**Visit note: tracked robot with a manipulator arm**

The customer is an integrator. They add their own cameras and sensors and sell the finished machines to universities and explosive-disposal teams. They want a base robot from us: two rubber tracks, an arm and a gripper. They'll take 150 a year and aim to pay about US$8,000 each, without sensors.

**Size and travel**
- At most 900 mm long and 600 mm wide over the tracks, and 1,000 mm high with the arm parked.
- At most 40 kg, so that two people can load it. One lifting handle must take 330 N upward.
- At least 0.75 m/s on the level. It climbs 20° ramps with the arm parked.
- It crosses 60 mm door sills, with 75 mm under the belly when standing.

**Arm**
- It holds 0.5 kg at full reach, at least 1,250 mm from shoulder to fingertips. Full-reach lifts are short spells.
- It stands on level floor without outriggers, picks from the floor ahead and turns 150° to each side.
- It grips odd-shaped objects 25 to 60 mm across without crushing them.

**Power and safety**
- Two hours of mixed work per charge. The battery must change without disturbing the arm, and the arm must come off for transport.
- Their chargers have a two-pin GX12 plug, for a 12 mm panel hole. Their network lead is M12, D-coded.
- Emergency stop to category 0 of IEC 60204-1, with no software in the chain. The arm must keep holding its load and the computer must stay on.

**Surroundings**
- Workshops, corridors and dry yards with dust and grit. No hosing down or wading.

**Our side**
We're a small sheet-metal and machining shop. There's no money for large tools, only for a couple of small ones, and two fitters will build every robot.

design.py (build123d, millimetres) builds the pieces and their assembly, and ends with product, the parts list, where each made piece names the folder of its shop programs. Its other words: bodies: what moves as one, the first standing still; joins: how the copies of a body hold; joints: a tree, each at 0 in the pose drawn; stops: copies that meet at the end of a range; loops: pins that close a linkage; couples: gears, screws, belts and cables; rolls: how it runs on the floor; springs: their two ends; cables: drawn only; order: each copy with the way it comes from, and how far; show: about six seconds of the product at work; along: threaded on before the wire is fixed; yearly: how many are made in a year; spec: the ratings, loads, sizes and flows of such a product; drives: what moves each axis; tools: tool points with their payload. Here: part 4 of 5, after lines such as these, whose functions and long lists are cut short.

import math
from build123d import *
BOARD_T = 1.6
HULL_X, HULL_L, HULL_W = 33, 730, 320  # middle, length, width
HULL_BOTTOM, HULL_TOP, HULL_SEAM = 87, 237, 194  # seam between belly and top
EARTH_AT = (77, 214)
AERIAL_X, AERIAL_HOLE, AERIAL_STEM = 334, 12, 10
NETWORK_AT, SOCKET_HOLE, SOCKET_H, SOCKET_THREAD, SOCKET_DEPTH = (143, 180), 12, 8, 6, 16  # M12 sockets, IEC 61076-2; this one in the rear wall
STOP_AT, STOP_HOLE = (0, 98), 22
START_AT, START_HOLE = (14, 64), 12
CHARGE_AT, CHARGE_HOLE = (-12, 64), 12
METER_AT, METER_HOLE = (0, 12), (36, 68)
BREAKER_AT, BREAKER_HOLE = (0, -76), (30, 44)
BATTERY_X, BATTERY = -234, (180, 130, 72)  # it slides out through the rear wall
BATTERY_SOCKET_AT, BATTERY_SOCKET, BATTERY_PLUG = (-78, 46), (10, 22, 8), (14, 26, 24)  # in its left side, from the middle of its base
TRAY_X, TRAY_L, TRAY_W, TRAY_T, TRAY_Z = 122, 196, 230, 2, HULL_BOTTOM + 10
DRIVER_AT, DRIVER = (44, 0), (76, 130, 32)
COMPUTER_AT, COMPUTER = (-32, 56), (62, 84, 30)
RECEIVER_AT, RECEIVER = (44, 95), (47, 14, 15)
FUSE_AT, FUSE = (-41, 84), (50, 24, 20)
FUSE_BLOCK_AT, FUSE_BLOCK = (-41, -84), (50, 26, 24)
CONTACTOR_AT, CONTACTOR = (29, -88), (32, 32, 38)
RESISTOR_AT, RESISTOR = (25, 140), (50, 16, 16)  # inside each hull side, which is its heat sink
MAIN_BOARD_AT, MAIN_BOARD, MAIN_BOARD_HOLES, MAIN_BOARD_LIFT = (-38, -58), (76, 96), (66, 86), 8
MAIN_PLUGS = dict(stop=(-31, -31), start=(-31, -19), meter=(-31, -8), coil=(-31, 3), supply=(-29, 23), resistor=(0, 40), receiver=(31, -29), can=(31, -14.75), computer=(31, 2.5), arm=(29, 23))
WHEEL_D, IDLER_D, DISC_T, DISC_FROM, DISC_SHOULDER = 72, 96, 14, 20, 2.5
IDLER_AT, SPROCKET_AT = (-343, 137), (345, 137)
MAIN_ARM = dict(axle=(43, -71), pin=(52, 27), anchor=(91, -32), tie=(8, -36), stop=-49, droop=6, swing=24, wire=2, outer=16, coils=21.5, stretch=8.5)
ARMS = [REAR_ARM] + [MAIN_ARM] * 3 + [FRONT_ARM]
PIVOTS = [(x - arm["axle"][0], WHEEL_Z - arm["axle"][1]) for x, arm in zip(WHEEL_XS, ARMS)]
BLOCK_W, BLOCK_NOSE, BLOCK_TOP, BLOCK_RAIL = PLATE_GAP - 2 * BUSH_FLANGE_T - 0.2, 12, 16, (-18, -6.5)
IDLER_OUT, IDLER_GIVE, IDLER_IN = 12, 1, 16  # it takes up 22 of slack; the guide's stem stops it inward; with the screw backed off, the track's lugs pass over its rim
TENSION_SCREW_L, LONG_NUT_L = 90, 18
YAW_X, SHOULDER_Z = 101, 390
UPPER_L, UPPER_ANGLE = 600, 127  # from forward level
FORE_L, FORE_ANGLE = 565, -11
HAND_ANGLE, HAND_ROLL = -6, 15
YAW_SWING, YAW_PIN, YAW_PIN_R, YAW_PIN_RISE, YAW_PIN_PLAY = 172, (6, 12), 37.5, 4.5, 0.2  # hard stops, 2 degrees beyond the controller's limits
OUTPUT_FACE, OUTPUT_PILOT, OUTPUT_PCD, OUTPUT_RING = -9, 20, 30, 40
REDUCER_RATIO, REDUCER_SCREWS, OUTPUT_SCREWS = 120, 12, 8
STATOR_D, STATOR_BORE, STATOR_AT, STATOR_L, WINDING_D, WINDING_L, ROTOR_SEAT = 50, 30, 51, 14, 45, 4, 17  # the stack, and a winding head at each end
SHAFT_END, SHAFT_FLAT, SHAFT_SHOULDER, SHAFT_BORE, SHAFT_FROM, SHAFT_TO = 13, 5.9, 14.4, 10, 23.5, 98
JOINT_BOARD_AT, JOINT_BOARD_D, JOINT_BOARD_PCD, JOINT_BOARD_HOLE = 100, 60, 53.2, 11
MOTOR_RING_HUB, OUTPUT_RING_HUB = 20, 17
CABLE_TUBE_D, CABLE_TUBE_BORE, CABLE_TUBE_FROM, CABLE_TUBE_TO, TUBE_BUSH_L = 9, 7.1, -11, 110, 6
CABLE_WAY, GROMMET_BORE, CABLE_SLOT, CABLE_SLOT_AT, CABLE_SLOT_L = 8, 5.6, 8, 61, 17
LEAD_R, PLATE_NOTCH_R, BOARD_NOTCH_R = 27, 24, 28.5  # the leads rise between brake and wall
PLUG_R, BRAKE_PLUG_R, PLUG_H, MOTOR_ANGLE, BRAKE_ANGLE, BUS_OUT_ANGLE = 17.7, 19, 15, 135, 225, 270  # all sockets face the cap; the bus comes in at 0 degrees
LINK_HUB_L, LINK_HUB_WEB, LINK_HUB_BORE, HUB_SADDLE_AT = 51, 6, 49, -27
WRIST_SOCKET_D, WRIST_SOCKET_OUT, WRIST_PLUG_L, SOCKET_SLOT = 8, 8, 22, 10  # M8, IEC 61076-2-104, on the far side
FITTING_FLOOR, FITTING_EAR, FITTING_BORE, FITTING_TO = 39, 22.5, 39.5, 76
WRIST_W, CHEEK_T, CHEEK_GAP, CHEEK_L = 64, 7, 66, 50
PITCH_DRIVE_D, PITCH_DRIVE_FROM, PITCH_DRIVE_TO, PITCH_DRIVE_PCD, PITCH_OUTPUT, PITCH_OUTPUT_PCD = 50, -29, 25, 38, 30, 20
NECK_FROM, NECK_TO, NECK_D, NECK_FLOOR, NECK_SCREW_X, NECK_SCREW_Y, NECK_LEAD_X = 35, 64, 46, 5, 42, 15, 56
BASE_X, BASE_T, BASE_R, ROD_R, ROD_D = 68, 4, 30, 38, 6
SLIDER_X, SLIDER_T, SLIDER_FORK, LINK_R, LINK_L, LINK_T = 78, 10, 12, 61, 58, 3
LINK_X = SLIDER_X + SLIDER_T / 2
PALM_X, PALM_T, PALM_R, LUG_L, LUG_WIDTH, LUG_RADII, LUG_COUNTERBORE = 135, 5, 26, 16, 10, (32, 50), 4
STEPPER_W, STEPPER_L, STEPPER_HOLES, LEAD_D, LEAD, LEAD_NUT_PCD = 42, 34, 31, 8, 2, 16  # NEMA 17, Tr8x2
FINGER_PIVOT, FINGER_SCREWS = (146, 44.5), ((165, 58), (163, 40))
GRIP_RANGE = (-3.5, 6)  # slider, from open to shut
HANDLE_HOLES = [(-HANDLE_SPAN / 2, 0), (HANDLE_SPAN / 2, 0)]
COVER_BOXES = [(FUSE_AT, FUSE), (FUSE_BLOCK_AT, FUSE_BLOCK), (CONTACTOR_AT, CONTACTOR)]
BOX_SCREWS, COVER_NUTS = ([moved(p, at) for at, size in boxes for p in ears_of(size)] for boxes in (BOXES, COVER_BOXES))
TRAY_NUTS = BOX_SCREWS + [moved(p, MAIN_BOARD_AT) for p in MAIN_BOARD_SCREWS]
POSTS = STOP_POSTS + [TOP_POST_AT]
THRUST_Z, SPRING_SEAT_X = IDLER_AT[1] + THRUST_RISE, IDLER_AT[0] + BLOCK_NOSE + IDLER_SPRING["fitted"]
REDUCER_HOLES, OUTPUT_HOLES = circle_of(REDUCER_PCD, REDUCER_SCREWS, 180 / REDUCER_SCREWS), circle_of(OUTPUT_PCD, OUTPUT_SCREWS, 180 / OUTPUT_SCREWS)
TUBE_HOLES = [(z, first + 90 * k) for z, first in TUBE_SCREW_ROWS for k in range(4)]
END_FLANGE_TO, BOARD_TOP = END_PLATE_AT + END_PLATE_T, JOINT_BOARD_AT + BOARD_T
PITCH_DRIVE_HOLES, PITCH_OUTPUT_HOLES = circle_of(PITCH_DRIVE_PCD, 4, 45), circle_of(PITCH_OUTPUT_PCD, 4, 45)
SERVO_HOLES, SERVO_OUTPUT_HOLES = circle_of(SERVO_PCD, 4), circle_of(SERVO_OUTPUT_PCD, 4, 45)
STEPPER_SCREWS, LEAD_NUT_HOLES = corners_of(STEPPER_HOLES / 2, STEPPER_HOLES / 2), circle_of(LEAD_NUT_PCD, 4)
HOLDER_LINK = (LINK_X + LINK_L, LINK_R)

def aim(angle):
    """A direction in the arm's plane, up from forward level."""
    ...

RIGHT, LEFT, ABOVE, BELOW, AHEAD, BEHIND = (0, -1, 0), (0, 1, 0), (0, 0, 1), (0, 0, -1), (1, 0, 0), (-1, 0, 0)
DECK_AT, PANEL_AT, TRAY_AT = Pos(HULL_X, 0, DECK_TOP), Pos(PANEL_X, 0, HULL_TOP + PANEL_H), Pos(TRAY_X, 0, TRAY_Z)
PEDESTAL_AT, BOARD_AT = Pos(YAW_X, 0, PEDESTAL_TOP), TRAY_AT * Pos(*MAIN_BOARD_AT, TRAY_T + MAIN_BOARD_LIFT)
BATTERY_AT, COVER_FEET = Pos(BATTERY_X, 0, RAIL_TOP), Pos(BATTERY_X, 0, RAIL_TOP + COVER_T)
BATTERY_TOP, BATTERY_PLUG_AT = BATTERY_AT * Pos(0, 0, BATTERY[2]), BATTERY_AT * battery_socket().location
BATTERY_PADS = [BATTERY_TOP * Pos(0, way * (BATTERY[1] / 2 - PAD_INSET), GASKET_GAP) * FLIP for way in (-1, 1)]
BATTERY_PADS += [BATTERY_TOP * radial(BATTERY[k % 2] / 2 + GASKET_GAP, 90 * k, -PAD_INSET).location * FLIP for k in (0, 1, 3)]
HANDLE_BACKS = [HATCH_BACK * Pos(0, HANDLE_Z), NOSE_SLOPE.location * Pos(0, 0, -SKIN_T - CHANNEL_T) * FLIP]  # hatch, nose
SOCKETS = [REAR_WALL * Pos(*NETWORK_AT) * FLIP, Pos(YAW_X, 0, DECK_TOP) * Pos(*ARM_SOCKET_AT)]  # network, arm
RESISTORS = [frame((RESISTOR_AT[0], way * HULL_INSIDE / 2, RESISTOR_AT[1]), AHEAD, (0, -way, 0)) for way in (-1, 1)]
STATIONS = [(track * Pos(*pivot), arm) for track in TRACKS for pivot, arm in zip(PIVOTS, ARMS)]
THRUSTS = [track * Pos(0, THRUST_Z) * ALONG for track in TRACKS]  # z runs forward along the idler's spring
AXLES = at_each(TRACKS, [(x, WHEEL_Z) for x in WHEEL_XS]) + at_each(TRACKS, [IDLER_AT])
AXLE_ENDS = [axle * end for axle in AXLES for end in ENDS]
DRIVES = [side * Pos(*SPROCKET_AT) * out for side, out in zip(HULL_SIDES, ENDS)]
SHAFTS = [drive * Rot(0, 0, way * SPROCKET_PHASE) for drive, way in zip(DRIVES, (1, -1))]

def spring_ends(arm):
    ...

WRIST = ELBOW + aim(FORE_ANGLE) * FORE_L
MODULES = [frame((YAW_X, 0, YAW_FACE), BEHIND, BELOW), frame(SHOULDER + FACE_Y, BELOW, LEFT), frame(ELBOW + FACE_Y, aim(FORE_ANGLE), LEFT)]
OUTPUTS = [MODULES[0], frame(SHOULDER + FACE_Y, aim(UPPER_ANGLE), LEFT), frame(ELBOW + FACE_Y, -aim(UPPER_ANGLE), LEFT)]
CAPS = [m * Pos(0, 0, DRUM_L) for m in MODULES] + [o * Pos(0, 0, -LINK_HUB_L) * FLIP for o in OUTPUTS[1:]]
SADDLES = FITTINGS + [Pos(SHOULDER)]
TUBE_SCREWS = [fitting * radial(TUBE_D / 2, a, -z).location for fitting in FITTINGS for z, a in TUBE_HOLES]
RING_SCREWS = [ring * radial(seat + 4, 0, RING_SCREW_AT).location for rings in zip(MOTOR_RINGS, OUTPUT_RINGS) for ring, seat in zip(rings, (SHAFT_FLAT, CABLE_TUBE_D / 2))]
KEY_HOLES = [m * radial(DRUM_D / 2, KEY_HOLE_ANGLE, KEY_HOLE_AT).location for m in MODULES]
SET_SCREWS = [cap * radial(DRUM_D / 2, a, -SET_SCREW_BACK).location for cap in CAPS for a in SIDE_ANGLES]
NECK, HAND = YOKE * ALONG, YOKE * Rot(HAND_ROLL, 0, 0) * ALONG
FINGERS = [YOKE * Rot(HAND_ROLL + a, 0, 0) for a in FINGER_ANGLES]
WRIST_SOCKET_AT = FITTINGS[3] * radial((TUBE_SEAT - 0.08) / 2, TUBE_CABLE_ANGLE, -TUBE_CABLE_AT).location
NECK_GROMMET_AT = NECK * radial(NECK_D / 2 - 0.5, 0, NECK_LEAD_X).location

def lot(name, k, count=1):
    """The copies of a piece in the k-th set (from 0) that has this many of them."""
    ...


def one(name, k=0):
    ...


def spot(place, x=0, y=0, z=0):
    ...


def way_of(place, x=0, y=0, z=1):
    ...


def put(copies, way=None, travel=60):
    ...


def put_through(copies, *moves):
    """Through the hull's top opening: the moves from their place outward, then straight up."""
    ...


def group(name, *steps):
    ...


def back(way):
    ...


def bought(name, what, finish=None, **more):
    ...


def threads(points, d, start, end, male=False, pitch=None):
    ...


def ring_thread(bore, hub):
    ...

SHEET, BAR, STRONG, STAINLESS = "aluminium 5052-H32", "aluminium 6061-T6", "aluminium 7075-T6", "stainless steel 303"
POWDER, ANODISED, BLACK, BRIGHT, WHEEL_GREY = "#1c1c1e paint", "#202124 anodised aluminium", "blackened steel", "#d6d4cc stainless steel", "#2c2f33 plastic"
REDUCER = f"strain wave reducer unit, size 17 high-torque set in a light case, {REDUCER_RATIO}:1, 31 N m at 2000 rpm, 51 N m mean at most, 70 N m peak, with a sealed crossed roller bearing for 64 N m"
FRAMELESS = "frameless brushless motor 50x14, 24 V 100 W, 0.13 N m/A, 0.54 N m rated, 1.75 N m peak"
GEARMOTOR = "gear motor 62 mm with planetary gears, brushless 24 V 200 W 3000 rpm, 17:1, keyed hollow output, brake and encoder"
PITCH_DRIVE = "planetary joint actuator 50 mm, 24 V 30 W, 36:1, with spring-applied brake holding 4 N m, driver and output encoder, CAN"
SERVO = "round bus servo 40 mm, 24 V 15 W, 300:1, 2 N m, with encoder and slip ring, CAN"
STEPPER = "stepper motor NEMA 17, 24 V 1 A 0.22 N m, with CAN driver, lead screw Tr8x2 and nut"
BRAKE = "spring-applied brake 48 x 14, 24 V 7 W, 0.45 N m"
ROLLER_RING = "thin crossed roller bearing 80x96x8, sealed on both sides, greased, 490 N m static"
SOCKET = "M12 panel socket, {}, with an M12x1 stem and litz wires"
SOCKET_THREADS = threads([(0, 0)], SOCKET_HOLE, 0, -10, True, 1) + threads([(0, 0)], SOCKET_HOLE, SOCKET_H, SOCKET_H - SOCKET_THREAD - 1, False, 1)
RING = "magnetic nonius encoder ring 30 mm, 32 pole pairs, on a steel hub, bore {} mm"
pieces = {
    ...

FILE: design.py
    **bought("Gearmotor output", GEARMOTOR, "steel", material="steel", grams=55),
    **bought("Drive seal", "radial shaft seal 20x30x7", "black rubber", material="rubber NBR", grams=5),
    **bought("Key", "parallel key DIN 6885 A 5x5x18", "steel", material="steel C45", grams=3),
    **bought("Hub washer", "large washer ISO 7093 M6", BLACK, material="steel", grams=3),
    **bought("Handle", "bridge handle 110 mm with M6 inserts", "black plastic", material="PA6-GF30", grams=55, threads=threads(HANDLE_HOLES, 6, 0, 14)),
    **bought("Aerial", "flat two-port 2.4 GHz aerial 22 mm, M12x1 stem with its own seal and two coaxial leads", "black plastic", material="ABS", grams=6, threads=threads([(0, 0)], AERIAL_HOLE, 0, -AERIAL_STEM, True, 1)),
    **bought("Aerial nut", "panel nut M12x1", "chrome", grams=1.3, threads=threads([(0, 0)], AERIAL_HOLE, 0, 3, False, 1)),
    **bought("Deck plug", "push-in blanking plug for a 6.6 mm hole", "black rubber", material="rubber EPDM", grams=0.2),
    **bought("Nose plug", "push-in blanking plug for a 3 mm hole", "black rubber", material="rubber EPDM", grams=0.1),
    **bought("Drum plug", "push-in blanking plug for a 3 mm hole", "black rubber", material="rubber EPDM", grams=0.1),
    **bought("Skirt sleeve", "spacer sleeve 4.3x6x4", BRIGHT, material=STAINLESS, grams=0.4),
    **bought("Stop buffer", "polyurethane buffer sleeve 10x14x19, 90 Shore A", "black rubber", material="TPU", grams=1.7),
    **bought("Axle bush", "flanged polymer plain bush 14x16x4", "black plastic", material="acetal (POM)", grams=0.5),
    **bought("Tail bush", "flanged polymer plain bush 6x8x4", "black plastic", material="acetal (POM)", grams=0.2),
    **bought("Tension nut", "long hexagon nut DIN 6334 M6x18", BRIGHT, material="steel", grams=8, threads=threads([(0, 0)], 6, 0, LONG_NUT_L)),
    **bought("Yaw bearing outer", ROLLER_RING, "steel", material="steel", grams=60), **bought("Yaw bearing inner", ROLLER_RING, "steel", material="steel", grams=50),
    **bought("Bearing snap ring", "internal snap ring SB 24", "steel", material="spring steel", grams=1, flexible=True),
    **bought("Wave generator clip", "external circlip DIN 471 13x1", "steel", material="spring steel", grams=0.5, flexible=True),
    **bought("Tube bush", "polymer plain bush 9x10x6", "grey plastic", material="acetal (POM)", grams=0.2),
    **bought("Slider bush", "sintered bronze bush 6x8x20", "bronze", material="sintered bronze", grams=3),
    **bought("Wheel circlip", "internal circlip DIN 472 26x1.2", BRIGHT, material="spring steel", grams=1.6, flexible=True),
    **bought("Wave washer", "bearing preload wave washer 19.7x23.7, 1.5 high when free, 15 N", "steel", material="spring steel", grams=0.3, flexible=True),
    **bought("Battery", "lithium-ion pack 24 V 20 Ah with protection board, thermistor, fused charge port and keyed socket", "#2a5db0 plastic", grams=3000),
    **bought("Battery plug", "keyed battery plug, two poles of 45 A and two of 5 A", "#d8c030 plastic", material="PA6", grams=15),
    **bought("Fuse block", "two-way blade fuse block 32 V with separate circuits and a cover, fuses of 5 and 7.5 A", "black plastic", grams=35),
    **bought("Brake resistor", "aluminium-housed power resistor 3.3 ohm 50 W", "#c8a040 anodised aluminium", material="aluminium", grams=32),
    **bought("Network socket", SOCKET.format("D-coded Ethernet"), "chrome", grams=14, threads=SOCKET_THREADS),
    **bought("Arm socket", SOCKET.format("L-coded, 5 pins 16 A"), "chrome", grams=14, threads=SOCKET_THREADS),
    **bought("Socket nut", "panel nut M12x1", "chrome", grams=1.3, threads=threads([(0, 0)], SOCKET_HOLE, 0, 3, False, 1)),
    **bought("Arm plug", "angled M12 plug, L-coded, 5 pins 16 A", "black plastic", grams=18, threads=threads([(0, 0)], SOCKET_HOLE, 0, -SOCKET_THREAD, True, 1)),
    **bought("Wrist socket", "M8 press-in socket, 4 pins 4 A, with litz wires", "black plastic", material="brass C360", grams=4,
             threads=threads([(0, 0)], WRIST_SOCKET_D, WRIST_SOCKET_OUT, WRIST_SOCKET_OUT - SOCKET_THREAD - 1, False, 1)),
    **bought("Wrist plug", "M8 plug, 4 pins 4 A, moulded on its lead", "black plastic", grams=5, threads=threads([(0, 0)], WRIST_SOCKET_D, 0, -SOCKET_THREAD, True, 1)),
    **bought("Track driver", "two-channel brushless driver 24 V 2 x 20 A with brake outputs and a hard-wired enable, CAN", "aluminium", grams=380),
    **bought("Computer", "single-board Linux computer with Ethernet and Wi-Fi, in a metal case, 5 V 12 W", "black paint", grams=200),
    **bought("Contactor", "DC contactor 60 A, coil 24 V 2 W", "black plastic", grams=70),
    **bought("Fuse holder", "bolt-down fuse holder with 40 A fuse", "black plastic", grams=40),
    **bought("Radio receiver", "2.4 GHz radio receiver 5 V", "black plastic", grams=15),
    **bought("Stop button", "emergency stop button 22 mm, latching, 24 V 3 A, two normally closed contacts", "#c01f2a plastic", grams=45, threads=threads([(0, 0)], STOP_HOLE, 0, -12, True, 1)),
    **bought("Stop nut", "panel nut M22x1", "black plastic", grams=3, threads=threads([(0, 0)], STOP_HOLE, 0, 5, False, 1)),
    **bought("Start button", "push button 12 mm, 24 V 2 A", "chrome", grams=8, threads=threads([(0, 0)], START_HOLE, 0, -10, True, 1)),
    **bought("Charge socket", "keyed charge socket GX12, 2 pins 5 A", "chrome", grams=9, threads=threads([(0, 0)], CHARGE_HOLE, 0, -10, True, 1)),

    **bought("Panel nut", "panel nut M12x1", "chrome", grams=1.3, threads=threads([(0, 0)], START_HOLE, 0, 3, False, 1)),
    **bought("Battery meter", "snap-in battery meter 8 to 60 V", "#4d6b55 plastic", material="ABS", grams=25),
    **bought("Main breaker", "snap-in rocker breaker switch 32 V 30 A", "#7d2a30 plastic", material="PA6", grams=60),
    **bought("Main board spacer", "hexagon spacer M3x8, male and female", "brass", material="brass C360", grams=1.5, threads=threads([(0, 0)], 3, 0, -6, True) + threads([(0, 0)], 3, MAIN_BOARD_LIFT, MAIN_BOARD_LIFT - 6)),
    **bought("Joint board spacer", "hexagon spacer M2.5x28, male and female", "brass", material="brass C360", grams=3,
             threads=threads([(0, 0)], 2.5, 0, -6, True) + threads([(0, 0)], 2.5, JOINT_BOARD_AT - END_FLANGE_TO, JOINT_BOARD_AT - END_FLANGE_TO - 6)),
    **bought("Shaft seal", "radial shaft seal 15x21x3", "black rubber", material="rubber NBR", grams=1),
    **bought("Stator", FRAMELESS, "copper", material="steel", grams=110), **bought("Rotor", FRAMELESS, "steel", material="steel", grams=35),
    **bought("Brake body", BRAKE, "steel", material="steel", grams=105), **bought("Brake disc", BRAKE, "steel", material="steel", grams=15),
    **bought("Motor encoder ring", RING.format(SHAFT_END), "steel", material="steel", grams=11, threads=ring_thread(SHAFT_END, MOTOR_RING_HUB)),
    **bought("Output encoder ring", RING.format(CABLE_TUBE_D), "steel", material="steel", grams=11, threads=ring_thread(CABLE_TUBE_D, OUTPUT_RING_HUB)),
    **bought("Circular spline", REDUCER, "steel", material="steel", grams=65), **bought("Output bearing outer", REDUCER, BLACK, material="steel", grams=230),
    **bought("Output bearing inner", REDUCER, "steel", material="steel", grams=90, threads=threads(OUTPUT_HOLES, 5, OUTPUT_FACE, 1)),
    **bought("Flexspline", REDUCER, "steel", material="steel", grams=28), **bought("Wave generator", REDUCER, "steel", material="steel", grams=45),
    **bought("Inlet grommet", "cable grommet 8 x 5.6 x 2", "black rubber", material="rubber EPDM", grams=0.1),
    **bought("Hub grommet", "cable grommet 8 x 5.6 x 10", "black rubber", material="rubber EPDM", grams=0.3),
    **bought("Neck grommet", "split cable grommet 6 x 3.1 x 2.2", "black rubber", material="rubber EPDM", grams=0.1),
    **bought("Slot grommet", "oval cable grommet 17 x 8 x 1.7", "black rubber", material="rubber EPDM", grams=0.1),
    **bought("Dust ring", "ORING 40x1.5"), **bought("Cap ring", "ORING 55.5x1.5"),
    **bought("Pitch drive case", PITCH_DRIVE, "black paint", material="aluminium", grams=280, threads=threads(PITCH_DRIVE_HOLES, 3, PITCH_DRIVE_TO, PITCH_DRIVE_TO - 8)),
    **bought("Pitch drive output", PITCH_DRIVE, "steel", material="steel", grams=30, threads=threads(PITCH_OUTPUT_HOLES, 3, -CHEEK_GAP / 2, 7 - CHEEK_GAP / 2)),
    **bought("Roll servo case", SERVO, "black paint", material="aluminium", grams=70, threads=threads(SERVO_HOLES, 3, NECK_FROM + NECK_FLOOR, NECK_FROM + NECK_FLOOR + 7)),
    **bought("Roll servo output", SERVO, BLACK, material="steel", grams=10, threads=threads(SERVO_OUTPUT_HOLES, 3, BASE_X, BASE_X - 6)),
    **bought("Grip motor", STEPPER, "#25272b paint", material="steel", grams=220, threads=threads(STEPPER_SCREWS, 3, 0, -6)),
    **bought("Lead screw", STEPPER, "steel", material="steel", grams=20), **bought("Lead nut", STEPPER, "brass", material="brass C360", grams=10),
}
for standard, finish, names in (
        ("BEARING 6000", BRIGHT, "Wheel bearing outer, Wheel bearing inner"), ("BEARING 6202", None, "Drive bearing outer, Drive bearing inner"),
        ("BEARING 6802", None, "Rotor bearing outer, Rotor bearing inner"), ("BEARING 6801", None, "Wrist bearing outer, Wrist bearing inner"),
        ("CLINCH M3", None, "Tray nut, Cover nut"), ("CLINCH M4", None, "Deck nut, Skirt nut, Hatch nut, Rail nut, Lid nut"), ("CLINCH M6", None, "Brace nut"), ("STANDOFF M4x10", None, "Tray standoff"), ("STANDOFF M3x10", None, "Panel standoff"),
        ("STUD M3x10", POWDER, "Resistor stud"), ("ISO10511 M4", None, "Earth nut"), ("ISO10511 M3", BRIGHT, "Link nut, Holder nut, Resistor nut"), ("ISO4762 M4x8", BRIGHT, "Cover screw"),
        ("ISO7089 M6", BRIGHT, "Wheel washer, Frame washer, Handle washer, Tension washer"), ("ISO7089 M5", None, "Gasket stop, Hatch stop"), ("ISO4026 M2x4", BLACK, "Cap set screw, Ring set screw"), ("TAPPING 2.9x9.5", None, "Lead nut screw"),
        ("ISO4762 M6x10", BRIGHT, "Post screw"), ("ISO4762 M6x12", BRIGHT, "Wheel screw"), ("ISO4762 M6x16", BRIGHT, "Handle screw"), ("ISO4762 M6x20", BRIGHT, "Frame screw"), ("ISO4762 M6x40", BRIGHT, "Pivot screw"),
        ("ISO4017 M6x90", BRIGHT, "Tension screw"), ("ISO4762 M5x16", BRIGHT, "Doubler screw"), ("ISO7040 M5", None, "Doubler nut"), ("ISO4762 M5x8", BRIGHT, "Spring pin screw"),
        ("ISO4762 M5x10", BRIGHT, "Anchor screw"), ("ISO4762 M5x20", BLACK, "Carrier screw"),
        ("ISO4762 M4x10", BRIGHT, "Tray screw"), ("ISO4762 M4x12", BLACK, "Foot screw"), ("ISO4762 M5x14", BLACK, "Output screw"), ("ISO4762 M4x16", BLACK, "Saddle screw"),
        ("ISO4762 M3x6", None, "Unit screw, Main board screw"), ("ISO4762 M2.5x6", None, "Joint board screw"), ("ISO4762 M3x12", BLACK, "End plate screw"), ("ISO4762 M3x10", BLACK, "Pitch drive screw, Rod screw"),
        ("ISO4762 M3x16", BLACK, "Palm screw"), ("ISO4762 M3x40", BLACK, "Reducer screw"), ("ISO4762 M2.5x16", BLACK, "Brake screw"),
        ("ISO7380 M6x12", BLACK, "Hub screw"), ("ISO7380 M6x16", BLACK, "Pedestal screw"), ("ISO7380 M5x16", BLACK, "Yaw screw, Sprocket screw"),
        ("ISO7380 M3x5", BLACK, "Tube screw"), ("ISO7380 M4x10", BRIGHT, "Earth screw, Skirt screw, Hatch screw"), ("ISO7380 M3x8", BRIGHT, "Panel screw, Cheek hub screw, Base screw"),
        ("ISO7380 M3x10", BLACK, "Servo screw, Grip motor screw"), ("ISO7380 M3x16", BRIGHT, "Link screw"), ("ISO7380 M3x35", BRIGHT, "Holder screw"),
        ("ISO2338 3x10", None, "Output dowel"), ("ISO2338 4x16", None, "Saddle dowel"), ("ISO2338 6x12", None, "Yaw stop pin"), ("ISO2338 6x26", BLACK, "Tail pin"),
        ("ISO7380 M4x10", BLACK, "Deck screw, Lid screw"), ("ISO10642 M4x14", BLACK, "Cheek screw")):
    for name in names.split(", "):
        pieces.update(bought(name, standard, finish))

bodies = {"hull": ["Hull belly-1"]}
joints, joins, stops, springs, couples, loops, order = [], [], [], [], [], [], []


def hinge(name, on, copies, at, axis, **more):
    bodies[name] = copies
    joints.append({"name": name, "type": "hinge", "on": on, "moves": name, "at": list(at), "axis": list(axis), **more})


def join(how, piece, *others):
    joins.extend([piece, other, how] for other in others)


# The clinch parts are pressed into the single sheets; then the hull is TIG welded, and powder coated with their threads plugged. Foam and rubber keep dust out; it is not watertight.
# Every machine screw of the running gear and the arm that has no lock nut gets thread-locking compound; only the hub screw's and the tension screw's are listed as joins
join("weld", "Hull belly-1", "Hull top-1")
for t, side in enumerate(lot("Hull side", 0, 2)):
    join("weld", side, "Hull belly-1", "Hull top-1", "Nose rail-1", *lot("Cross brace", 0, 2), *lot("Side rib", t, len(PIVOTS)))
join("weld", "Hull belly-1", *lot("Belly rail", 0, 2))
join("weld", "Hull top-1", "Nose rail-1", "Panel rim-1", *lot("End coaming", 0, 2), *lot("Side coaming", 0, 2))
join("press", "Hull top-1", "Nose plug-1")
join("snap", "Switch panel-1", "Battery meter-1", "Main breaker-1")


def clinched(name, sheet, *lots):
    """A sheet with its clinch parts, each lot from its own side."""
    for copies, way in lots:
        join("press", sheet, *copies)
    return group(name, put(sheet), *[put(copies, way) for copies, way in lots])


order += [clinched("belly", "Hull belly-1", (lot("Tray standoff", 0, 4), BELOW), (lot("Hatch nut", 0, 6), AHEAD)),
          *[clinched(f"rail {k + 1}", one("Belly rail", k), (lot("Rail nut", k, 2), BELOW)) for k in range(2)],
          clinched("right side", "Hull side-1", (lot("Resistor stud", 0, 2), RIGHT)), clinched("left side", "Hull side-2", (lot("Resistor stud", 1, 2), LEFT)),
          clinched("rear brace", "Cross brace-1", (["Brace nut-1", "Brace nut-4"], BELOW)), clinched("front brace", "Cross brace-2", (["Brace nut-2", "Brace nut-3"], BELOW)),
          clinched("top", "Hull top-1", (lot("Panel standoff", 0, 4), BELOW)), group("hull top", put("@top"), put("Nose rail-1", BELOW)),
          clinched("front coaming", "End coaming-1", (["Deck nut-2", "Deck nut-3"], BELOW), (lot("Skirt nut", 2, 2), BEHIND)), clinched("rear coaming", "End coaming-2", (["Deck nut-1", "Deck nut-4"], BELOW)),
          clinched("right coaming", "Side coaming-1", (lot("Skirt nut", 0, 2), LEFT)), clinched("left coaming", "Side coaming-2", (lot("Skirt nut", 1, 2), RIGHT)),
          put("@belly"), put("@right side", RIGHT), put("@left side", LEFT), put(lot("Side rib", 0, 2 * len(PIVOTS)), ABOVE, 160), put("@rail 1", ABOVE, 160), put("@rail 2", ABOVE, 160),
          put("@rear brace", ABOVE), put("@front brace", ABOVE), put("@hull top", ABOVE, 90),
          *[put(f"@{side} coaming", ABOVE) for side in ("front", "rear", "right", "left")], put("Panel rim-1", ABOVE),
          put("Network socket-1", BEHIND), put_through("Socket nut-1", (30, 0, 0), (0, -70, 0), (200, 0, 0)),
          put(["Nose plug-1", "Aerial-1"], ABOVE), put_through("Aerial nut-1", (0, 0, -50), (-200, 0, 0)),
          put("Handle-2", back(way_of(HANDLE_BACKS[1]))),
          *[put_through(lot(name, 1, 2), way_of(HANDLE_BACKS[1], 0, 0, 50), (-210, 0, 0)) for name in ("Handle washer", "Handle screw")]]

for t, (side, out) in enumerate((("right", RIGHT), ("left", LEFT))):
    inward, drive = back(out), f"{side} track"
    inners, outers, keys = lot("Drive bearing inner", t, 2), lot("Drive bearing outer", t, 2), lot("Key", t, 2)
    hinge(drive, "hull", [one(n, t) for n in ("Gearmotor output", "Drive shaft", "Seal sleeve", "Sprocket hub", "Hub washer", "Hub screw", "Sprocket")] + inners + keys + lot("Sprocket screw", t, 4),
          spot(DRIVES[t]), LEFT)
    join("glue", one("Drive shaft", t), one("Hub screw", t))
    join("press", one("Drive shaft", t), *inners, *keys)
    join("press", one("Bearing carrier", t), one("Drive seal", t))
    key_way = way_of(SHAFTS[t], 1, 0, 0)
    order += [put(one("Earth screw", t), out), put_through(one("Earth nut", t), (0, inward[1] * 60, 0)),
              put_through(one("Brake resistor", t), (0, inward[1] * 70, 0), (70, 0, 0)), put_through(lot("Resistor nut", t, 2), (0, inward[1] * 70, 0), (70, 0, 0)),
              put_through([one("Gearmotor case", t), one("Gearmotor output", t)], (0, inward[1] * 12, 0), (-200, 0, 0), (0, inward[1] * 63, 0)),
              group(f"{side} shaft", put(one("Drive shaft", t)), put([inners[0], outers[0]], inward), put([inners[1], outers[1]], out, 70), put(keys[0], key_way, 10)),
              group(f"{side} carrier", put(one("Bearing carrier", t)), put(f"@{side} shaft", inward, 100), put(one("Drive seal", t), out), put(one("Seal sleeve", t), out), put(keys[1], key_way, 10)),
              put(f"@{side} carrier", out), put(lot("Carrier screw", t, 4), out), put(one("Sprocket hub", t), out), put(one("Hub washer", t), out), put(one("Hub screw", t), out),
              put(one("Sprocket", t), out, 110), put(lot("Sprocket screw", t, 4), out)]

    def wheel(name, disc, end, on):
        """One disc on its bearing; gives the copies that stay with the axle, and the steps that fit it."""
        way, inner, outer, clip = (RIGHT, LEFT)[end % 2], one("Wheel bearing inner", end), one("Wheel bearing outer", end), one("Wheel circlip", end)
        hinge(name, on, [disc, outer, clip], spot(AXLE_ENDS[end], z=DISC_FROM), LEFT)
        join("press", disc, outer)
        join("snap", disc, clip)
        couples.append({"follows": name, "drive": drive, "between": [disc, one("Sprocket", t)], "belt": one("Track", t)})
        steps = [group(name, put(disc), put([outer, inner], way), put(clip, way, 10)), put(f"@{name}", way, 30), put(one("Wheel washer", end), way, 10), put(one("Wheel screw", end), way, 20)]
        return [inner, one("Wheel washer", end), one("Wheel screw", end)], steps

    posts, buffers, wheel_steps = lot("Plate post", t, len(POSTS)), lot("Stop buffer", t, 5), []
    frame_steps = [put(one("Side plate", 2 * t + 1)), put(posts + lot("Anchor post", t, 5), RIGHT),
                   put(lot("Post screw", 2 * t + 1, len(POSTS)) + lot("Anchor screw", 2 * t + 1, 5), LEFT), put(lot("Pivot sleeve", t, 5) + buffers, RIGHT)]
    for k, arm in enumerate(ARMS):
        n, m, name = 5 * t + k, 4 * t + k - 1, f"{side} swing {k + 1}"
        station, pressed = STATIONS[n][0], [one("Pivot bush", n), one("Wheel axle", n), one("Tie pin", n)]
        plates = lot("Swing arm", m, 2) if k else lot("Rear swing arm", t, 2)
        pins, pin_screws = ([one("Spring pin", m)], lot("Spring pin screw", m, 2)) if k else ([], [])
        pressed += [] if k else [one("Tie pin", 10 + t)]
        spring = one("Suspension spring", 3 * t + k - 1) if arm is MAIN_ARM else one("Front spring" if k else "Rear spring", t)
        hinge(name, "hull", plates + pressed + pins + pin_screws, spot(station), RIGHT, range=[-arm["droop"], arm["swing"]])
        for plate in plates:
            join("press", plate, *pressed)
        stops += [{"joint": name, "at": angle, "between": [plates[0], buffers[k]]} for angle in (-arm["droop"], arm["swing"])]
        springs.append({"copy": spring, "from": [name, spot(station, *spring_ends(arm)[0])], "to": ["hull", spot(station, *spring_ends(arm)[1])]})
        frame_steps += [group(name, put(plates[1]), put(pressed + pins, RIGHT), put(spring, RIGHT), put(plates[0], RIGHT),
                               *[put(s, way) for s, way in zip(pin_screws, (RIGHT, LEFT))]), put(f"@{name}", RIGHT)]
        for e, face in enumerate("ab"):
            copies, steps = wheel(f"{side} wheel {k + 1}{face}", one("Road wheel", 2 * n + e), 2 * n + e, name)
            bodies[name] += copies
            wheel_steps += steps
    idler, block, guide, shafts = f"{side} idler", one("Tension block", t), one("Spring guide", t), [one("Idler axle", t), one("Tail pin", t)]
    bushes = [lot("Axle bush", t, 2), lot("Tail bush", t, 2)]
    bodies[idler] = [block] + shafts + bushes[0] + bushes[1]
    joints.append({"name": idler, "type": "slide", "on": "hull", "moves": idler, "at": spot(AXLES[10 + t]), "axis": list(BEHIND), "range": [-IDLER_GIVE, IDLER_OUT]})
    stops += [{"joint": idler, "at": -IDLER_GIVE, "between": [block, guide]}, {"joint": idler, "at": IDLER_OUT, "between": [bushes[0][0], one("Side plate", 2 * t)]}]
    springs.append({"copy": one("Idler spring", t), "from": [idler, spot(THRUSTS[t], z=IDLER_AT[0] + BLOCK_NOSE)], "to": ["hull", spot(THRUSTS[t], z=SPRING_SEAT_X)]})
    for e, face in enumerate("ab"):
        copies, steps = wheel(f"{side} idler {face}", one("Idler wheel", 2 * t + e), 20 + 2 * t + e, idler)
        bodies[idler] += copies
        wheel_steps += steps
    join("press", block, *shafts)
    for shaft, pair in zip(shafts, bushes):
        join("press", shaft, *pair)
    join("glue", guide, one("Tension screw", t))
    frame_steps += [group(idler, put(block), put(shafts, RIGHT), *[put([pair[e] for pair in bushes], way) for e, way in enumerate((RIGHT, LEFT))]), put(f"@{idler}", RIGHT),
                    group(f"{side} tensioner", put(one("Tension screw", t)), *[put(one(n, t), BEHIND, 90) for n in ("Tension nut", "Tension washer", "Nut plate", "Spring guide", "Idler spring")]),
                    put(f"@{side} tensioner", RIGHT), put(one("Side plate", 2 * t), RIGHT), put(lot("Post screw", 2 * t, len(POSTS)) + lot("Anchor screw", 2 * t, 5), RIGHT),
                    put(lot("Pivot screw", t, 5), out), put(lot("Frame standoff", t, 5), inward)]
    order += [group(f"{side} frame", *frame_steps, *wheel_steps), put(f"@{side} frame", out, 130),
              *[put_through(one(n, 5 * t + k), (0, inward[1] * 70, 0), (100 - x, 0, 0)) for k, (x, z) in enumerate(PIVOTS) for n in ("Frame washer", "Frame screw")],
              {"put": [one("Track", t)], "in_place": "wound"}]

order += [group("battery cover", put("Battery cover-1"), put(lot("Cover nut", 0, len(COVER_NUTS)), BELOW, 10), put(lot("Battery pad", 0, len(BATTERY_PADS)), BELOW, 90),
                put([one(n) for n in ("Fuse holder", "Fuse block", "Contactor")], ABOVE), put(lot("Unit screw", 1, len(COVER_NUTS)), ABOVE)),
          put_through("@battery cover", (0, 0, 12), (YAW_X - BATTERY_X, 0, 0)), put(lot("Cover screw", 0, 4), ABOVE, 160),
          group("tray", put("Electronics tray-1"), put(lot("Tray nut", 0, len(TRAY_NUTS)), BELOW, 10),
                put([one(n) for n in ("Track driver", "Computer", "Radio receiver")], ABOVE), put(lot("Unit screw", 0, len(BOX_SCREWS)), ABOVE),
                put(lot("Main board spacer", 0, 4), ABOVE), put("Main board-1", ABOVE), put(lot("Main board screw", 0, 4), ABOVE)),
          put("@tray", ABOVE, 190), put(lot("Tray screw", 0, 4), ABOVE, 20),
          group("panel", put("Switch panel-1"), put([one(n) for n in ("Stop button", "Start button", "Charge socket", "Battery meter", "Main breaker")], ABOVE),
                put(["Stop nut-1"] + lot("Panel nut", 0, 2), BELOW)),
          put("Panel gasket-1", ABOVE), put("@panel", ABOVE), put(lot("Panel screw", 0, 4), ABOVE), put("Deck gasket-1", ABOVE), put(lot("Gasket stop", 0, 4), ABOVE),
          group("deck", put("Deck-1"), put("Arm socket-1", ABOVE), put("Socket nut-2", BELOW)),
          put("@deck", ABOVE), put(lot("Deck screw", 0, 4), ABOVE), put(lot("Deck plug", 0, 4) + ["Deck collar-1"], ABOVE),
          *[put(lot(name, k, 2), way) for name in ("Skirt sleeve", "Skirt screw") for k, way in enumerate((RIGHT, LEFT, AHEAD))]]
join("glue", "Deck gasket-1", *lot("End coaming", 0, 2), *lot("Side coaming", 0, 2))
join("glue", "Panel rim-1", "Panel gasket-1")
join("glue", "Battery hatch-1", "Hatch gasket-1", "Hatch pad-1")
join("press", "Battery-1", "Battery plug-1")
join("press", "Battery cover-1", *lot("Cover nut", 0, len(COVER_NUTS)))
join("glue", "Battery cover-1", *lot("Battery pad", 0, len(BATTERY_PADS)))
join("glue", "Deck-1", "Deck collar-1")
join("press", "Deck-1", *lot("Deck plug", 0, 4))
join("press", "Electronics tray-1", *lot("Tray nut", 0, len(TRAY_NUTS)))


def cap_steps(k):
    return [put(one("Joint cap", k), way_of(CAPS[k]), 15)] + [put(one("Cap set screw", n), way_of(SET_SCREWS[n]), 8) for n in (2 * k, 2 * k + 1)]


def cap_copies(k):
    return [one("Joint cap", k)] + lot("Cap set screw", k, 2)


def module(k, name, housing):
    """One joint module: gives the copies on its housing, on its output and on its rotor, and the group that builds it. Its cap waits for the wiring."""
    def own(*names):
        return [one(n, k) for n in names]

    rear, front = way_of(MODULES[k]), back(way_of(MODULES[k]))
    inners, outers, ring_screws, shaft = lot("Rotor bearing inner", k, 2), lot("Rotor bearing outer", k, 2), lot("Ring set screw", k, 2), one("Rotor shaft", k)
    grommet = one("Slot grommet", k - 1) if k else "Inlet grommet-1"
    fixed = [housing, grommet] + own("Shaft seal", "Bearing snap ring", "Stator", "End plate", "Wave washer", "Brake body", "Circular spline", "Output bearing outer", "Joint board", "Drum plug") + outers + cap_copies(k)
    fixed += lot("End plate screw", k, 3) + lot("Brake screw", k, 3) + lot("Reducer screw", k, REDUCER_SCREWS) + lot("Joint board spacer", k, 3) + lot("Joint board screw", k, 3)
    output = own("Output bearing inner", "Flexspline", "Output dowel", "Dust ring", "Cable tube", "Output encoder ring") + ring_screws[1:] + lot("Output screw", k, OUTPUT_SCREWS)
    rotor = [shaft] + own("Rotor", "Wave generator", "Wave generator clip", "Brake disc", "Motor encoder ring", "Tube bush") + ring_screws[:1] + inners
    join("press", housing, grommet, *own("Shaft seal", "Drum plug"))
    join("snap", housing, one("Bearing snap ring", k))
    join("glue", housing, one("Stator", k))
    join("glue", shaft, one("Rotor", k))
    join("press", shaft, *inners, one("Tube bush", k))
    join("snap", shaft, one("Wave generator clip", k))
    join("glue", one("Output bearing inner", k), one("Cable tube", k))
    join("press", one("Output bearing inner", k), one("Output dowel", k))
    couples.append({"follows": f"{name} rotor", "drive": name, "ratio": -REDUCER_RATIO, "between": own("Wave generator", "Flexspline"), "unit": True})
    # the rotor is pressed in while a sleeve backs the front bearing's inner ring; the seal goes on after it
    # the output's dowel is pressed into the loose reducer, whose inner ring is clamped through its bore on an anvil that reaches up the empty cup to the flexspline's solid boss
    steps = [put(housing), put([outers[0], inners[0]], rear, 100), put(own("Bearing snap ring"), rear, 100), put(own("Stator"), rear, 100),
             group(f"{name} end plate", put(own("End plate")), put(own("Wave washer"), front)),
             group(f"{name} rotor", put(shaft), put(own("Rotor", "Tube bush"), rear), put([outers[1], inners[1]], rear), put(f"@{name} end plate", rear),
                   put(own("Brake body", "Brake disc"), rear), put(lot("Brake screw", k, 3), rear), put(own("Motor encoder ring"), rear), put(ring_screws[0], way_of(RING_SCREWS[2 * k]), 30)),
             put(f"@{name} rotor", rear, 110), put(lot("End plate screw", k, 3), rear, 80),
             put(own("Shaft seal"), front), put(own("Wave generator"), front), put(own("Wave generator clip"), front),
             group(f"{name} reducer", put(own("Output bearing inner", "Flexspline", "Output bearing outer", "Circular spline")), put(own("Output dowel"), front), put(own("Cable tube"), rear)),
             put(f"@{name} reducer", front, 130), put(lot("Reducer screw", k, REDUCER_SCREWS), front), put(own("Dust ring"), front), put(grommet, way_of(MODULES[k], 1, 0, 0), 40),
             put(lot("Joint board spacer", k, 3), rear, 80), put(own("Joint board"), rear), put(lot("Joint board screw", k, 3), rear),
             put(own("Output encoder ring"), rear), put(ring_screws[1], way_of(KEY_HOLES[k])), put(own("Drum plug"), way_of(KEY_HOLES[k]), 30)]
    return fixed, output, rotor, group(f"{name} module", *steps)


def saddle_copies(k, saddle):
    return [saddle] + lot("Saddle dowel", k, 2) + lot("Saddle screw", k, 4)


def saddle_steps(k, saddle):
    way = way_of(SADDLES[k])
    join("press", saddle, *lot("Saddle dowel", k, 2))
    return [group(f"saddle {k + 1}", put(saddle), put(lot("Saddle dowel", k, 2), way, 30)), put(f"@saddle {k + 1}", back(way)), put(lot("Saddle screw", k, 4), back(way))]


def fitting_copies(k):
    return saddle_copies(k, one("Tube fitting", k)) + lot("Tube screw", k, len(TUBE_HOLES))


def fitting_steps(k):
    return saddle_steps(k, one("Tube fitting", k))


def put_in_hub(k):
    return {"put": [one("Hub grommet", k)], "path": [way_of(OUTPUTS[k + 1], -12, 0, 0), way_of(OUTPUTS[k + 1], 0, 0, -40)]}


def tube_screw_steps(k):
    return [put(one("Tube screw", n), way_of(TUBE_SCREWS[n]), 12) for n in range(k * len(TUBE_HOLES), (k + 1) * len(TUBE_HOLES))]


yaw_fixed, yaw_output, yaw_rotor, yaw_group = module(0, "yaw", "Yaw housing-1")
shoulder_fixed, shoulder_output, shoulder_rotor, shoulder_group = module(1, "shoulder", "Joint housing-1")
elbow_fixed, elbow_output, elbow_rotor, elbow_group = module(2, "elbow", "Joint housing-2")
ENCLOSED = 180 - UPPER_ANGLE + FORE_ANGLE
WRIST_BEND = HAND_ANGLE - FORE_ANGLE
HAND_AXIS = way_of(HAND)

hinge("yaw", "hull", yaw_output + shoulder_fixed + ["Turntable-1", "Yaw bearing inner-1"] + saddle_copies(4, "Shoulder foot-1") + lot("Foot screw", 0, 4), spot(MODULES[0]), ABOVE, range=[-YAW_SWING, YAW_SWING])
stops += [{"joint": "yaw", "at": way * YAW_SWING, "between": ["Turntable-1", "Yaw stop pin-1"]} for way in (-1, 1)]
hinge("yaw rotor", "hull", yaw_rotor, spot(MODULES[0], z=STATOR_AT), ABOVE)
hinge("shoulder", "yaw", shoulder_output + elbow_output + lot("Link hub", 0, 2) + lot("Hub grommet", 0, 2) + cap_copies(3) + cap_copies(4) + fitting_copies(0) + fitting_copies(1) + ["Upper arm tube-1"],
      spot(MODULES[1]), RIGHT, range=[-UPPER_ANGLE, 160 - UPPER_ANGLE])
hinge("shoulder rotor", "yaw", shoulder_rotor, spot(MODULES[1], z=STATOR_AT), RIGHT)
hinge("elbow", "shoulder", elbow_fixed + fitting_copies(2) + fitting_copies(3) + lot("Pitch drive screw", 0, 4) + ["Forearm tube-1", "Wrist housing-1", "Pitch drive case-1", "Wrist bearing inner-1", "Wrist socket-1", "Wrist plug-1"],
      spot(MODULES[2]), RIGHT, range=[15 - ENCLOSED, 180 - ENCLOSED])
hinge("elbow rotor", "elbow", elbow_rotor, spot(MODULES[2], z=STATOR_AT), LEFT)
hinge("wrist pitch", "elbow", [one(n) for n in ("Drive cheek", "Bearing cheek", "Pitch drive output", "Wrist bearing outer", "Wrist cap", "Cap ring", "Wrist neck", "Roll servo case")]
      + lot("Cheek hub screw", 0, 4) + lot("Cheek screw", 0, 4) + lot("Servo screw", 0, 4) + ["Neck grommet-1"], WRIST, RIGHT, range=[-100 - WRIST_BEND, 100 - WRIST_BEND])
hinge("wrist roll", "wrist pitch", [one(n) for n in ("Gripper base", "Roll servo output", "Gripper palm", "Grip motor")]
      + lot("Base screw", 0, 4) + lot("Guide rod", 0, 3) + lot("Rod screw", 0, 3) + lot("Palm screw", 0, 3) + lot("Grip motor screw", 0, 4), spot(HAND, z=NECK_TO), HAND_AXIS, range=[-170 - HAND_ROLL, 170 - HAND_ROLL])
bodies["grip"] = ["Gripper slider-1", "Lead nut-1"] + lot("Slider bush", 0, 3) + lot("Lead nut screw", 0, 4) + lot("Link screw", 0, 3) + lot("Link nut", 0, 3)
joints.append({"name": "grip", "type": "slide", "on": "wrist roll", "moves": "grip", "at": spot(HAND, z=LINK_X), "axis": HAND_AXIS, "range": list(GRIP_RANGE)})
hinge("grip rotor", "wrist roll", ["Lead screw-1"], spot(HAND, z=PALM_X - STEPPER_L), HAND_AXIS)
couples.append({"follows": "grip rotor", "drive": "grip", "ratio": -360 / LEAD, "between": ["Lead screw-1", "Lead nut-1"], "unit": True})
join("press", "Yaw housing-1", "Yaw stop pin-1", "Yaw bearing outer-1")
join("glue", "Turntable-1", "Yaw bearing inner-1")
join("press", "Tube fitting-4", "Wrist socket-1")
join("glue", "Gripper slider-1", *lot("Slider bush", 0, 3))
join("press", "Bearing cheek-1", "Wrist bearing outer-1")
join("press", "Cap ring-1", "Drive cheek-1", "Wrist cap-1")
for wall, grommet in zip([*lot("Link hub", 0, 2), "Wrist neck-1"], [*lot("Hub grommet", 0, 2), "Neck grommet-1"]):
    join("press", wall, grommet)

finger_steps = []
for k, place in enumerate(FINGERS):
    across, outward, screws, nuts = way_of(place), way_of(place, 0, 1, 0), lot("Holder screw", k, 4), lot("Holder nut", k, 4)
    hinge(f"finger {k + 1}", "wrist roll", [one(n, k) for n in ("Finger holder", "Finger", "Finger pad")] + screws + nuts, spot(place, *FINGER_PIVOT), across)
    hinge(f"link {k + 1}", "grip", [one("Finger link", k)], spot(place, LINK_X, LINK_R), across)
    loops.append({"between": [f"link {k + 1}", f"finger {k + 1}"], "at": spot(place, *HOLDER_LINK), "axis": across})
    join("glue", one("Finger", k), one("Finger pad", k))
    finger_steps += [put(one("Finger link", k), outward, 20), put(one("Link screw", k), across, 20), put(one("Link nut", k), back(across), 8),
                     group(f"finger {k + 1}", put(one("Finger", k)), put(one("Finger pad", k), way_of(place, 0.6, -0.8, 0), 20), put(one("Finger holder", k), back(HAND_AXIS)),
                           put(screws[1:3], across), put(nuts[1:3], back(across))),
                     put(f"@finger {k + 1}", HAND_AXIS), put([screws[0], screws[3]], across, 38), put([nuts[0], nuts[3]], back(across), 8)]

UPPER_WAY, FORE_WAY = list(aim(UPPER_ANGLE)), list(aim(FORE_ANGLE))
# The bus's crimped cores are threaded through each joint and tube as it goes on, latched into their plugs and plugged in; then the cap closes the joint.
# The arm's own plug goes into the deck's socket through the pedestal's hand hole. The wrist's socket is plugged to the pitch drive through the fitting's open end. Cables have no steps
order += [
    yaw_group,
    clinched("pedestal box", "Pedestal-1", (lot("Lid nut", 0, 2), RIGHT)),
    group("yaw joint", put("@yaw module"), put("Yaw stop pin-1", ABOVE), put(["Yaw bearing outer-1", "Yaw bearing inner-1"], ABOVE)),
    group("pedestal", put("@pedestal box"), put("Doubler ring-1", BELOW, 80), put(lot("Doubler screw", 0, 4), ABOVE), put(lot("Doubler nut", 0, 4), BELOW, 80),
          put("@yaw joint", BELOW, 90), put(lot("Yaw screw", 0, 6), ABOVE),
          put("Turntable-1", ABOVE), put(lot("Output screw", 0, OUTPUT_SCREWS), ABOVE), *cap_steps(0)),
    put("@pedestal", ABOVE, 100), put(lot("Pedestal screw", 0, 4), ABOVE),
    {"put": ["Arm plug-1"], "path": [[0, 0, 12], [0, 100, 0]]}, put("Pedestal lid-1", LEFT), put(lot("Lid screw", 0, 2), LEFT),
    shoulder_group,
    group("shoulder", put("@shoulder module"), *saddle_steps(4, "Shoulder foot-1")),
    put("@shoulder", ABOVE), put(lot("Foot screw", 0, 4), ABOVE, 20),
    group("elbow hub", put("Link hub-2"), put_in_hub(1), *fitting_steps(1)),
    group("upper arm", put("Link hub-1"), put_in_hub(0), *fitting_steps(0), put("Upper arm tube-1", UPPER_WAY), *tube_screw_steps(0), put("@elbow hub", UPPER_WAY), *tube_screw_steps(1)),
    put("@upper arm", RIGHT), put(lot("Output screw", 1, OUTPUT_SCREWS), RIGHT), *cap_steps(3), *cap_steps(1),
    elbow_group,
    group("wrist", put("Wrist housing-1"), *fitting_steps(3), put(["Pitch drive case-1", "Pitch drive output-1"], RIGHT, 70), put(lot("Pitch drive screw", 0, 4), LEFT),
          put("Wrist socket-1", way_of(WRIST_SOCKET_AT), 15)),
    group("forearm", put("@elbow module"), *fitting_steps(2), put("Forearm tube-1", FORE_WAY), *tube_screw_steps(2), put("@wrist", FORE_WAY), *tube_screw_steps(3)),
    put("@forearm", LEFT), put(lot("Output screw", 2, OUTPUT_SCREWS), RIGHT), *cap_steps(4), *cap_steps(2),
    put("Drive cheek-1", RIGHT), put(lot("Cheek hub screw", 0, 4), RIGHT), group("wrist cap", put("Wrist cap-1"), put("Cap ring-1", LEFT, 10)), put("@wrist cap", RIGHT),
    group("neck", put("Wrist neck-1"), put(["Roll servo case-1", "Roll servo output-1"], HAND_AXIS), put(lot("Servo screw", 0, 4), back(HAND_AXIS)),
          put("Gripper base-1", HAND_AXIS), put(lot("Base screw", 0, 4), HAND_AXIS)),
    group("slider", put("Gripper slider-1"), put(["Lead nut-1"] + lot("Slider bush", 0, 3), HAND_AXIS), put(lot("Lead nut screw", 0, 4), HAND_AXIS)),
    group("gripper", put("Gripper palm-1"), put(["Grip motor-1", "Lead screw-1"], back(HAND_AXIS)), put(lot("Grip motor screw", 0, 4), HAND_AXIS),
          put(lot("Guide rod", 0, 3), back(HAND_AXIS), 20), put(lot("Palm screw", 0, 3), HAND_AXIS, 25), put("@slider", back(HAND_AXIS)), *finger_steps),
    group("hand", put("@neck"), put("@gripper", HAND_AXIS), put(lot("Rod screw", 0, 3), back(HAND_AXIS), 14)),
    put("@hand", HAND_AXIS), put(lot("Cheek screw", 0, 2), RIGHT),
    group("bearing cheek", put("Bearing cheek-1"), put(["Wrist bearing outer-1", "Wrist bearing inner-1"], RIGHT)), put("@bearing cheek", LEFT), put(lot("Cheek screw", 1, 2), LEFT),
    put("Neck grommet-1", way_of(NECK_GROMMET_AT), 8), put("Wrist plug-1", way_of(WRIST_SOCKET_AT), 15),
    put("Battery-1", BEHIND, 220), {"put": ["Battery plug-1"], "path": [[0, 12, 0], [-80, 0, 0]]},
    group("hatch", put("Battery hatch-1"), put("Handle-1", BEHIND), put(lot("Handle washer", 0, 2), AHEAD), put(lot("Handle screw", 0, 2), AHEAD),
          put(["Hatch gasket-1", "Hatch pad-1"], AHEAD), put(lot("Hatch stop", 0, 6), AHEAD)),
    put("@hatch", BEHIND), put(lot("Hatch screw", 0, 6), BEHIND, 15),
]

# Supply rails
#   BAT   24 V from the 20 Ah pack through the 40 A fuse and the 30 A main breaker, 6 mm2 leads; the charge socket goes to the pack's fused charge port.
#   DRIVE 24 V, 30 A, from BAT through the contactor: the track driver (2 x 20 A peak).
#         Both of the contactor's studs feed the fuse block by 6 mm2 leads; from it two of 1.5 mm2 go to the main board: BAT over a 5 A fuse, and ARM.
#   ARM   24 V, from DRIVE over the block's 7.5 A fuse and the main board to the M12 socket in the deck: the arm's bus.
#         With the contactor open, a diode returns braking current to BAT. What a full or unplugged pack refuses, a chopper on the main board burns from 31 V
#         in the two resistors (6.6 ohm in series: 4.7 A, 145 W peak, 100 W steady); a suppressor clamps the spikes.
#   LOGIC 24 V, 2 A, from BAT on the main board; from it 5 V, 3 A for computer and receiver and 3.3 V for controller, inertial sensor and CAN.
#   SAFE  24 V, 0.1 A, from LOGIC through the stop button's first contact: the contactor's coil.
#   RUN   24 V, 1 A, from ARM over a 2 A fuse and the stop button's second contact: the three joint brakes, and the enables of the joint boards, pitch drive and track driver.
#   WRIST 24 V, from the bus over the elbow board's 4 A fuse: pitch drive, roll servo and grip motor.
# Pressed, the stop button cuts RUN and drops the contactor: the bridges go off and all six brakes close without software. The servo's gears hold the roll, the lead screw the grip.
#   Track motors: track driver, by an 8 mm cable (3 x 2.5 mm2) each; their brakes and encoders by a 5 mm one (8 x 0.14 mm2).
#   Yaw, shoulder and elbow motors: the joint board behind each (8 A peak, 3 x 0.5 mm2), which reads both encoder rings and switches the brake.
#   The bus is loose FEP cores, free to twist over the 120 mm of each cable tube: 2 x 0.5 mm2, a twisted CAN pair and RUN, 0.25 mm2. It runs from board to board and on to the pitch drive.
#   Pitch drive, roll servo and grip motor: their own drivers, joined by 3 mm leads (4 x 0.25 mm2); the hand unplugs at the M8 socket on the forearm.
#   Start button, meter, receiver, computer and the track driver's CAN and enable: the main board.
#         The two-way plugs of contactor coil, start button and meter are keyed differently, so that each lead fits only its own.
#   Aerial: one coaxial lead to the receiver and one to the computer's Wi-Fi. The computer's Ethernet goes to the M12 socket in the rear wall.
# The lamps on the boards are for service, with the covers off. Ties, lugs and the plugs on the boards are not drawn
cables = []
RED, DARK, GREY, ORANGE, YELLOW = "#b02020 rubber", "black rubber", "grey rubber", "#e07830 rubber", "#d8c030 rubber"


def cable(d, finish, *corners):
    """A cable along corners (body, point), rounded to a little over three diameters."""
    names, points = [c[0] for c in corners], [Vector(c[1]) for c in corners]
    ways = [(b - a).normalized() for a, b in zip(points, points[1:])]
    through = [(names[0], points[0], ways[0])]
    for name, point, come, go in zip(names[1:], points[1:], ways, ways[1:]):
        reach = 3.1 * d * math.tan(math.radians(come.get_angle(go)) / 2)
        through += [(name, point - come * reach, come), (name, point + go * reach, go)] if reach > 0.1 else [(name, point, go)]
    through.append((names[-1], points[-1], ways[-1]))
    through = [t for t, before in zip(through, [None] + through) if not before or (t[1] - before[1]).length > 0.3]
    cables.append({"d": d, "finish": finish, "through": [[name, [round(v, 2) for v in point], [round(v, 4) for v in way]] for name, point, way in through]})


def on(body, place, *points):
    return [(body, spot(place, *p)) for p in points]


def hull_run(d, finish, *points):
    cable(d, finish, *[("hull", p) for p in points])


def hull_lead(d, finish, start, height, end, *via):
    """Straight up or down from both terminals to a run at this height."""
    hull_run(d, finish, start, (*start[:2], height), *[(*v, height) for v in via], (*end[:2], height), end)


def terminal(at, size, x=0, y=0):
    return spot(COVER_FEET if (at, size) in COVER_BOXES else TRAY_AT * Pos(0, 0, TRAY_T), at[0] + x, at[1] + y, size[2])


def plug(name, y=0, x=0):
    return spot(BOARD_AT, MAIN_PLUGS[name][0] + x, MAIN_PLUGS[name][1] + y, BOARD_T)


def battery_lead(d, finish, pin, lane, end, *via):
    """Out of the battery's plug, round a loop that lets it be pulled, and up or down to a terminal."""
    start = spot(BATTERY_PLUG_AT, 0, pin, BATTERY_PLUG[2])
    hull_run(d, finish, start, *[(*v, start[2]) for v in ((start[0], lane), *via, end[:2])], end)


def resistor_end(k, x):
    return spot(RESISTORS[k], x, 0, RESISTOR[2])


battery_lead(5, RED, -7, 124, terminal(FUSE_AT, FUSE, 16), (BATTERY_X + FUSE_AT[0] + 16, 124))
battery_lead(5, DARK, 7, 124, terminal(DRIVER_AT, DRIVER, -28, 10), (0, 124), (0, 10))
charge, port = spot(PANEL_AT, *CHARGE_AT, -20), spot(BATTERY_PLUG_AT, z=BATTERY_PLUG[2])
hull_run(3, DARK, port, (port[0], 134, port[2]), (port[0], 134, 196), (*charge[:2], 196), charge)
hull_lead(5, RED, terminal(FUSE_AT, FUSE, -16), 190, spot(PANEL_AT, BREAKER_AT[0], BREAKER_AT[1] + 10, -36))
hull_lead(5, RED, spot(PANEL_AT, BREAKER_AT[0], BREAKER_AT[1] - 10, -36), 172, terminal(CONTACTOR_AT, CONTACTOR, -9, -6))
hull_lead(5, RED, terminal(CONTACTOR_AT, CONTACTOR, -9, 6), 158, terminal(FUSE_BLOCK_AT, FUSE_BLOCK, 20, 7))
hull_lead(5, RED, terminal(CONTACTOR_AT, CONTACTOR, 9, -6), 158, terminal(FUSE_BLOCK_AT, FUSE_BLOCK, 20, -7), (-196, -128), (-255, -128))
hull_lead(5, RED, terminal(CONTACTOR_AT, CONTACTOR, 9, 6), 163, terminal(DRIVER_AT, DRIVER, -28, -8), (-100, -82), (-40, -8))
for y, height, pin in ((7, 144, -5), (-7, 139, 0)):  # BAT and ARM
    start, end = terminal(FUSE_BLOCK_AT, FUSE_BLOCK, 12, y), plug("supply", pin)
    hull_lead(3, RED, start, height, end, (start[0], -116), (-60, -116), (0, end[1]))
hull_lead(3, DARK, terminal(DRIVER_AT, DRIVER, -28, 2), 145, plug("supply", 5))
for k, x in enumerate((-2.5, 2.5)):  # the resistors' leads are silicone
    end, start = resistor_end(k, 20), plug("resistor", x=x)
    hull_run(2.5, GREY, start, (*start[:2], end[2]), (end[0], end[1] * 0.8, end[2]), end)
hull_run(2.5, GREY, resistor_end(0, -20), resistor_end(1, -20))
for finish, y in ((RED, -1.25), (DARK, 1.25)):
    hull_lead(1.6, finish, terminal(CONTACTOR_AT, CONTACTOR, 14, y), 154, plug("coil", y), (-100, y - 88))
    for pin in (y - 2.5, y + 2.5):
        hull_lead(1.6, finish, spot(PANEL_AT, STOP_AT[0] + 2 * pin, STOP_AT[1], -40), 184, plug("stop", pin), (-20, pin - 89))
    hull_lead(1.6, finish, spot(PANEL_AT, START_AT[0], START_AT[1] + 2 * y, -20), 180, plug("start", y), (-20, y - 77))
    hull_lead(1.6, finish, spot(PANEL_AT, METER_AT[0], METER_AT[1] + 4 * y, -20), 192, plug("meter", y))
for finish, y in ((RED, -1.25), (DARK, 0), (GREY, 1.25)):
    hull_lead(1.2, finish, terminal(RECEIVER_AT, RECEIVER, y), 178 + y, plug("receiver", y))
hull_lead(2, DARK, terminal(RECEIVER_AT, RECEIVER, 15), 176, (AERIAL_X, 2, HULL_TOP - AERIAL_STEM))
hull_lead(2, DARK, terminal(COMPUTER_AT, COMPUTER, 24, 30), 173, (AERIAL_X, -2, HULL_TOP - AERIAL_STEM), (200, 40))
network, computer = spot(SOCKETS[0], z=-SOCKET_DEPTH), terminal(COMPUTER_AT, COMPUTER, -10, 34)
hull_run(5, GREY, network, (-60, *network[1:]), (0, computer[1], network[2]), (*computer[:2], network[2]), computer)
hull_lead(3, GREY, terminal(DRIVER_AT, DRIVER, -20, -52), 142, plug("can"))
hull_lead(3, GREY, terminal(COMPUTER_AT, COMPUTER, 20, -30), 139, plug("computer"))
hull_run(2.5, "#7a9a30 rubber", terminal(DRIVER_AT, DRIVER, -10, -58), (156, -58, EARTH_AT[1]), (EARTH_AT[0], -110, EARTH_AT[1]), (EARTH_AT[0], 10 - HULL_W / 2, EARTH_AT[1]))
for way in (-1, 1):
    hull_lead(8, DARK, terminal(DRIVER_AT, DRIVER, 26, way * 52), 192, (SPROCKET_AT[0], way * 52, SPROCKET_AT[1] + 28.5))
    hull_lead(5, GREY, terminal(DRIVER_AT, DRIVER, 26, way * 28), 182, (SPROCKET_AT[0], way * 28, SPROCKET_AT[1] + 24))

PIN_PITCH, LOOP_AT = 2.5, BOARD_TOP + PLUG_H + 4.7
BUS_CORES = [(1.4, RED, -2, -2), (1.4, DARK, -0.55, -1), (1.5, GREY, 0.95, 0.5), (1, YELLOW, 2.2, 2)]  # diameter, colour, place in the row, pin from the plug's middle


def over_edge(lane, pin, r=PLUG_R):
    """Through a notch of the joint board, over in a slack loop, and straight down into a plug."""
    return [(LEAD_R, lane, LOOP_AT), (r, pin * PIN_PITCH, LOOP_AT), (r, pin * PIN_PITCH, BOARD_TOP)]


def wall_way(lane, pin, z=CABLE_SLOT_AT):
    return [(FITTING_FLOOR + 5, lane, z), (LEAD_R, lane, z), *over_edge(lane, pin + 0.5)]


def tube_way(lane, pin):
    return [(PLUG_R, pin * PIN_PITCH, BOARD_TOP), (PLUG_R, pin * PIN_PITCH, LOOP_AT), (0, lane, LOOP_AT), (0, lane, JOINT_BOARD_AT)]


def hub_way(lane):
    return [(0, lane, OUTPUT_FACE + 6), (0, lane, HUB_SADDLE_AT), (FITTING_TO, lane, HUB_SADDLE_AT)]


BUS_OUTS = [m * Rot(0, 0, BUS_OUT_ANGLE) for m in MODULES]
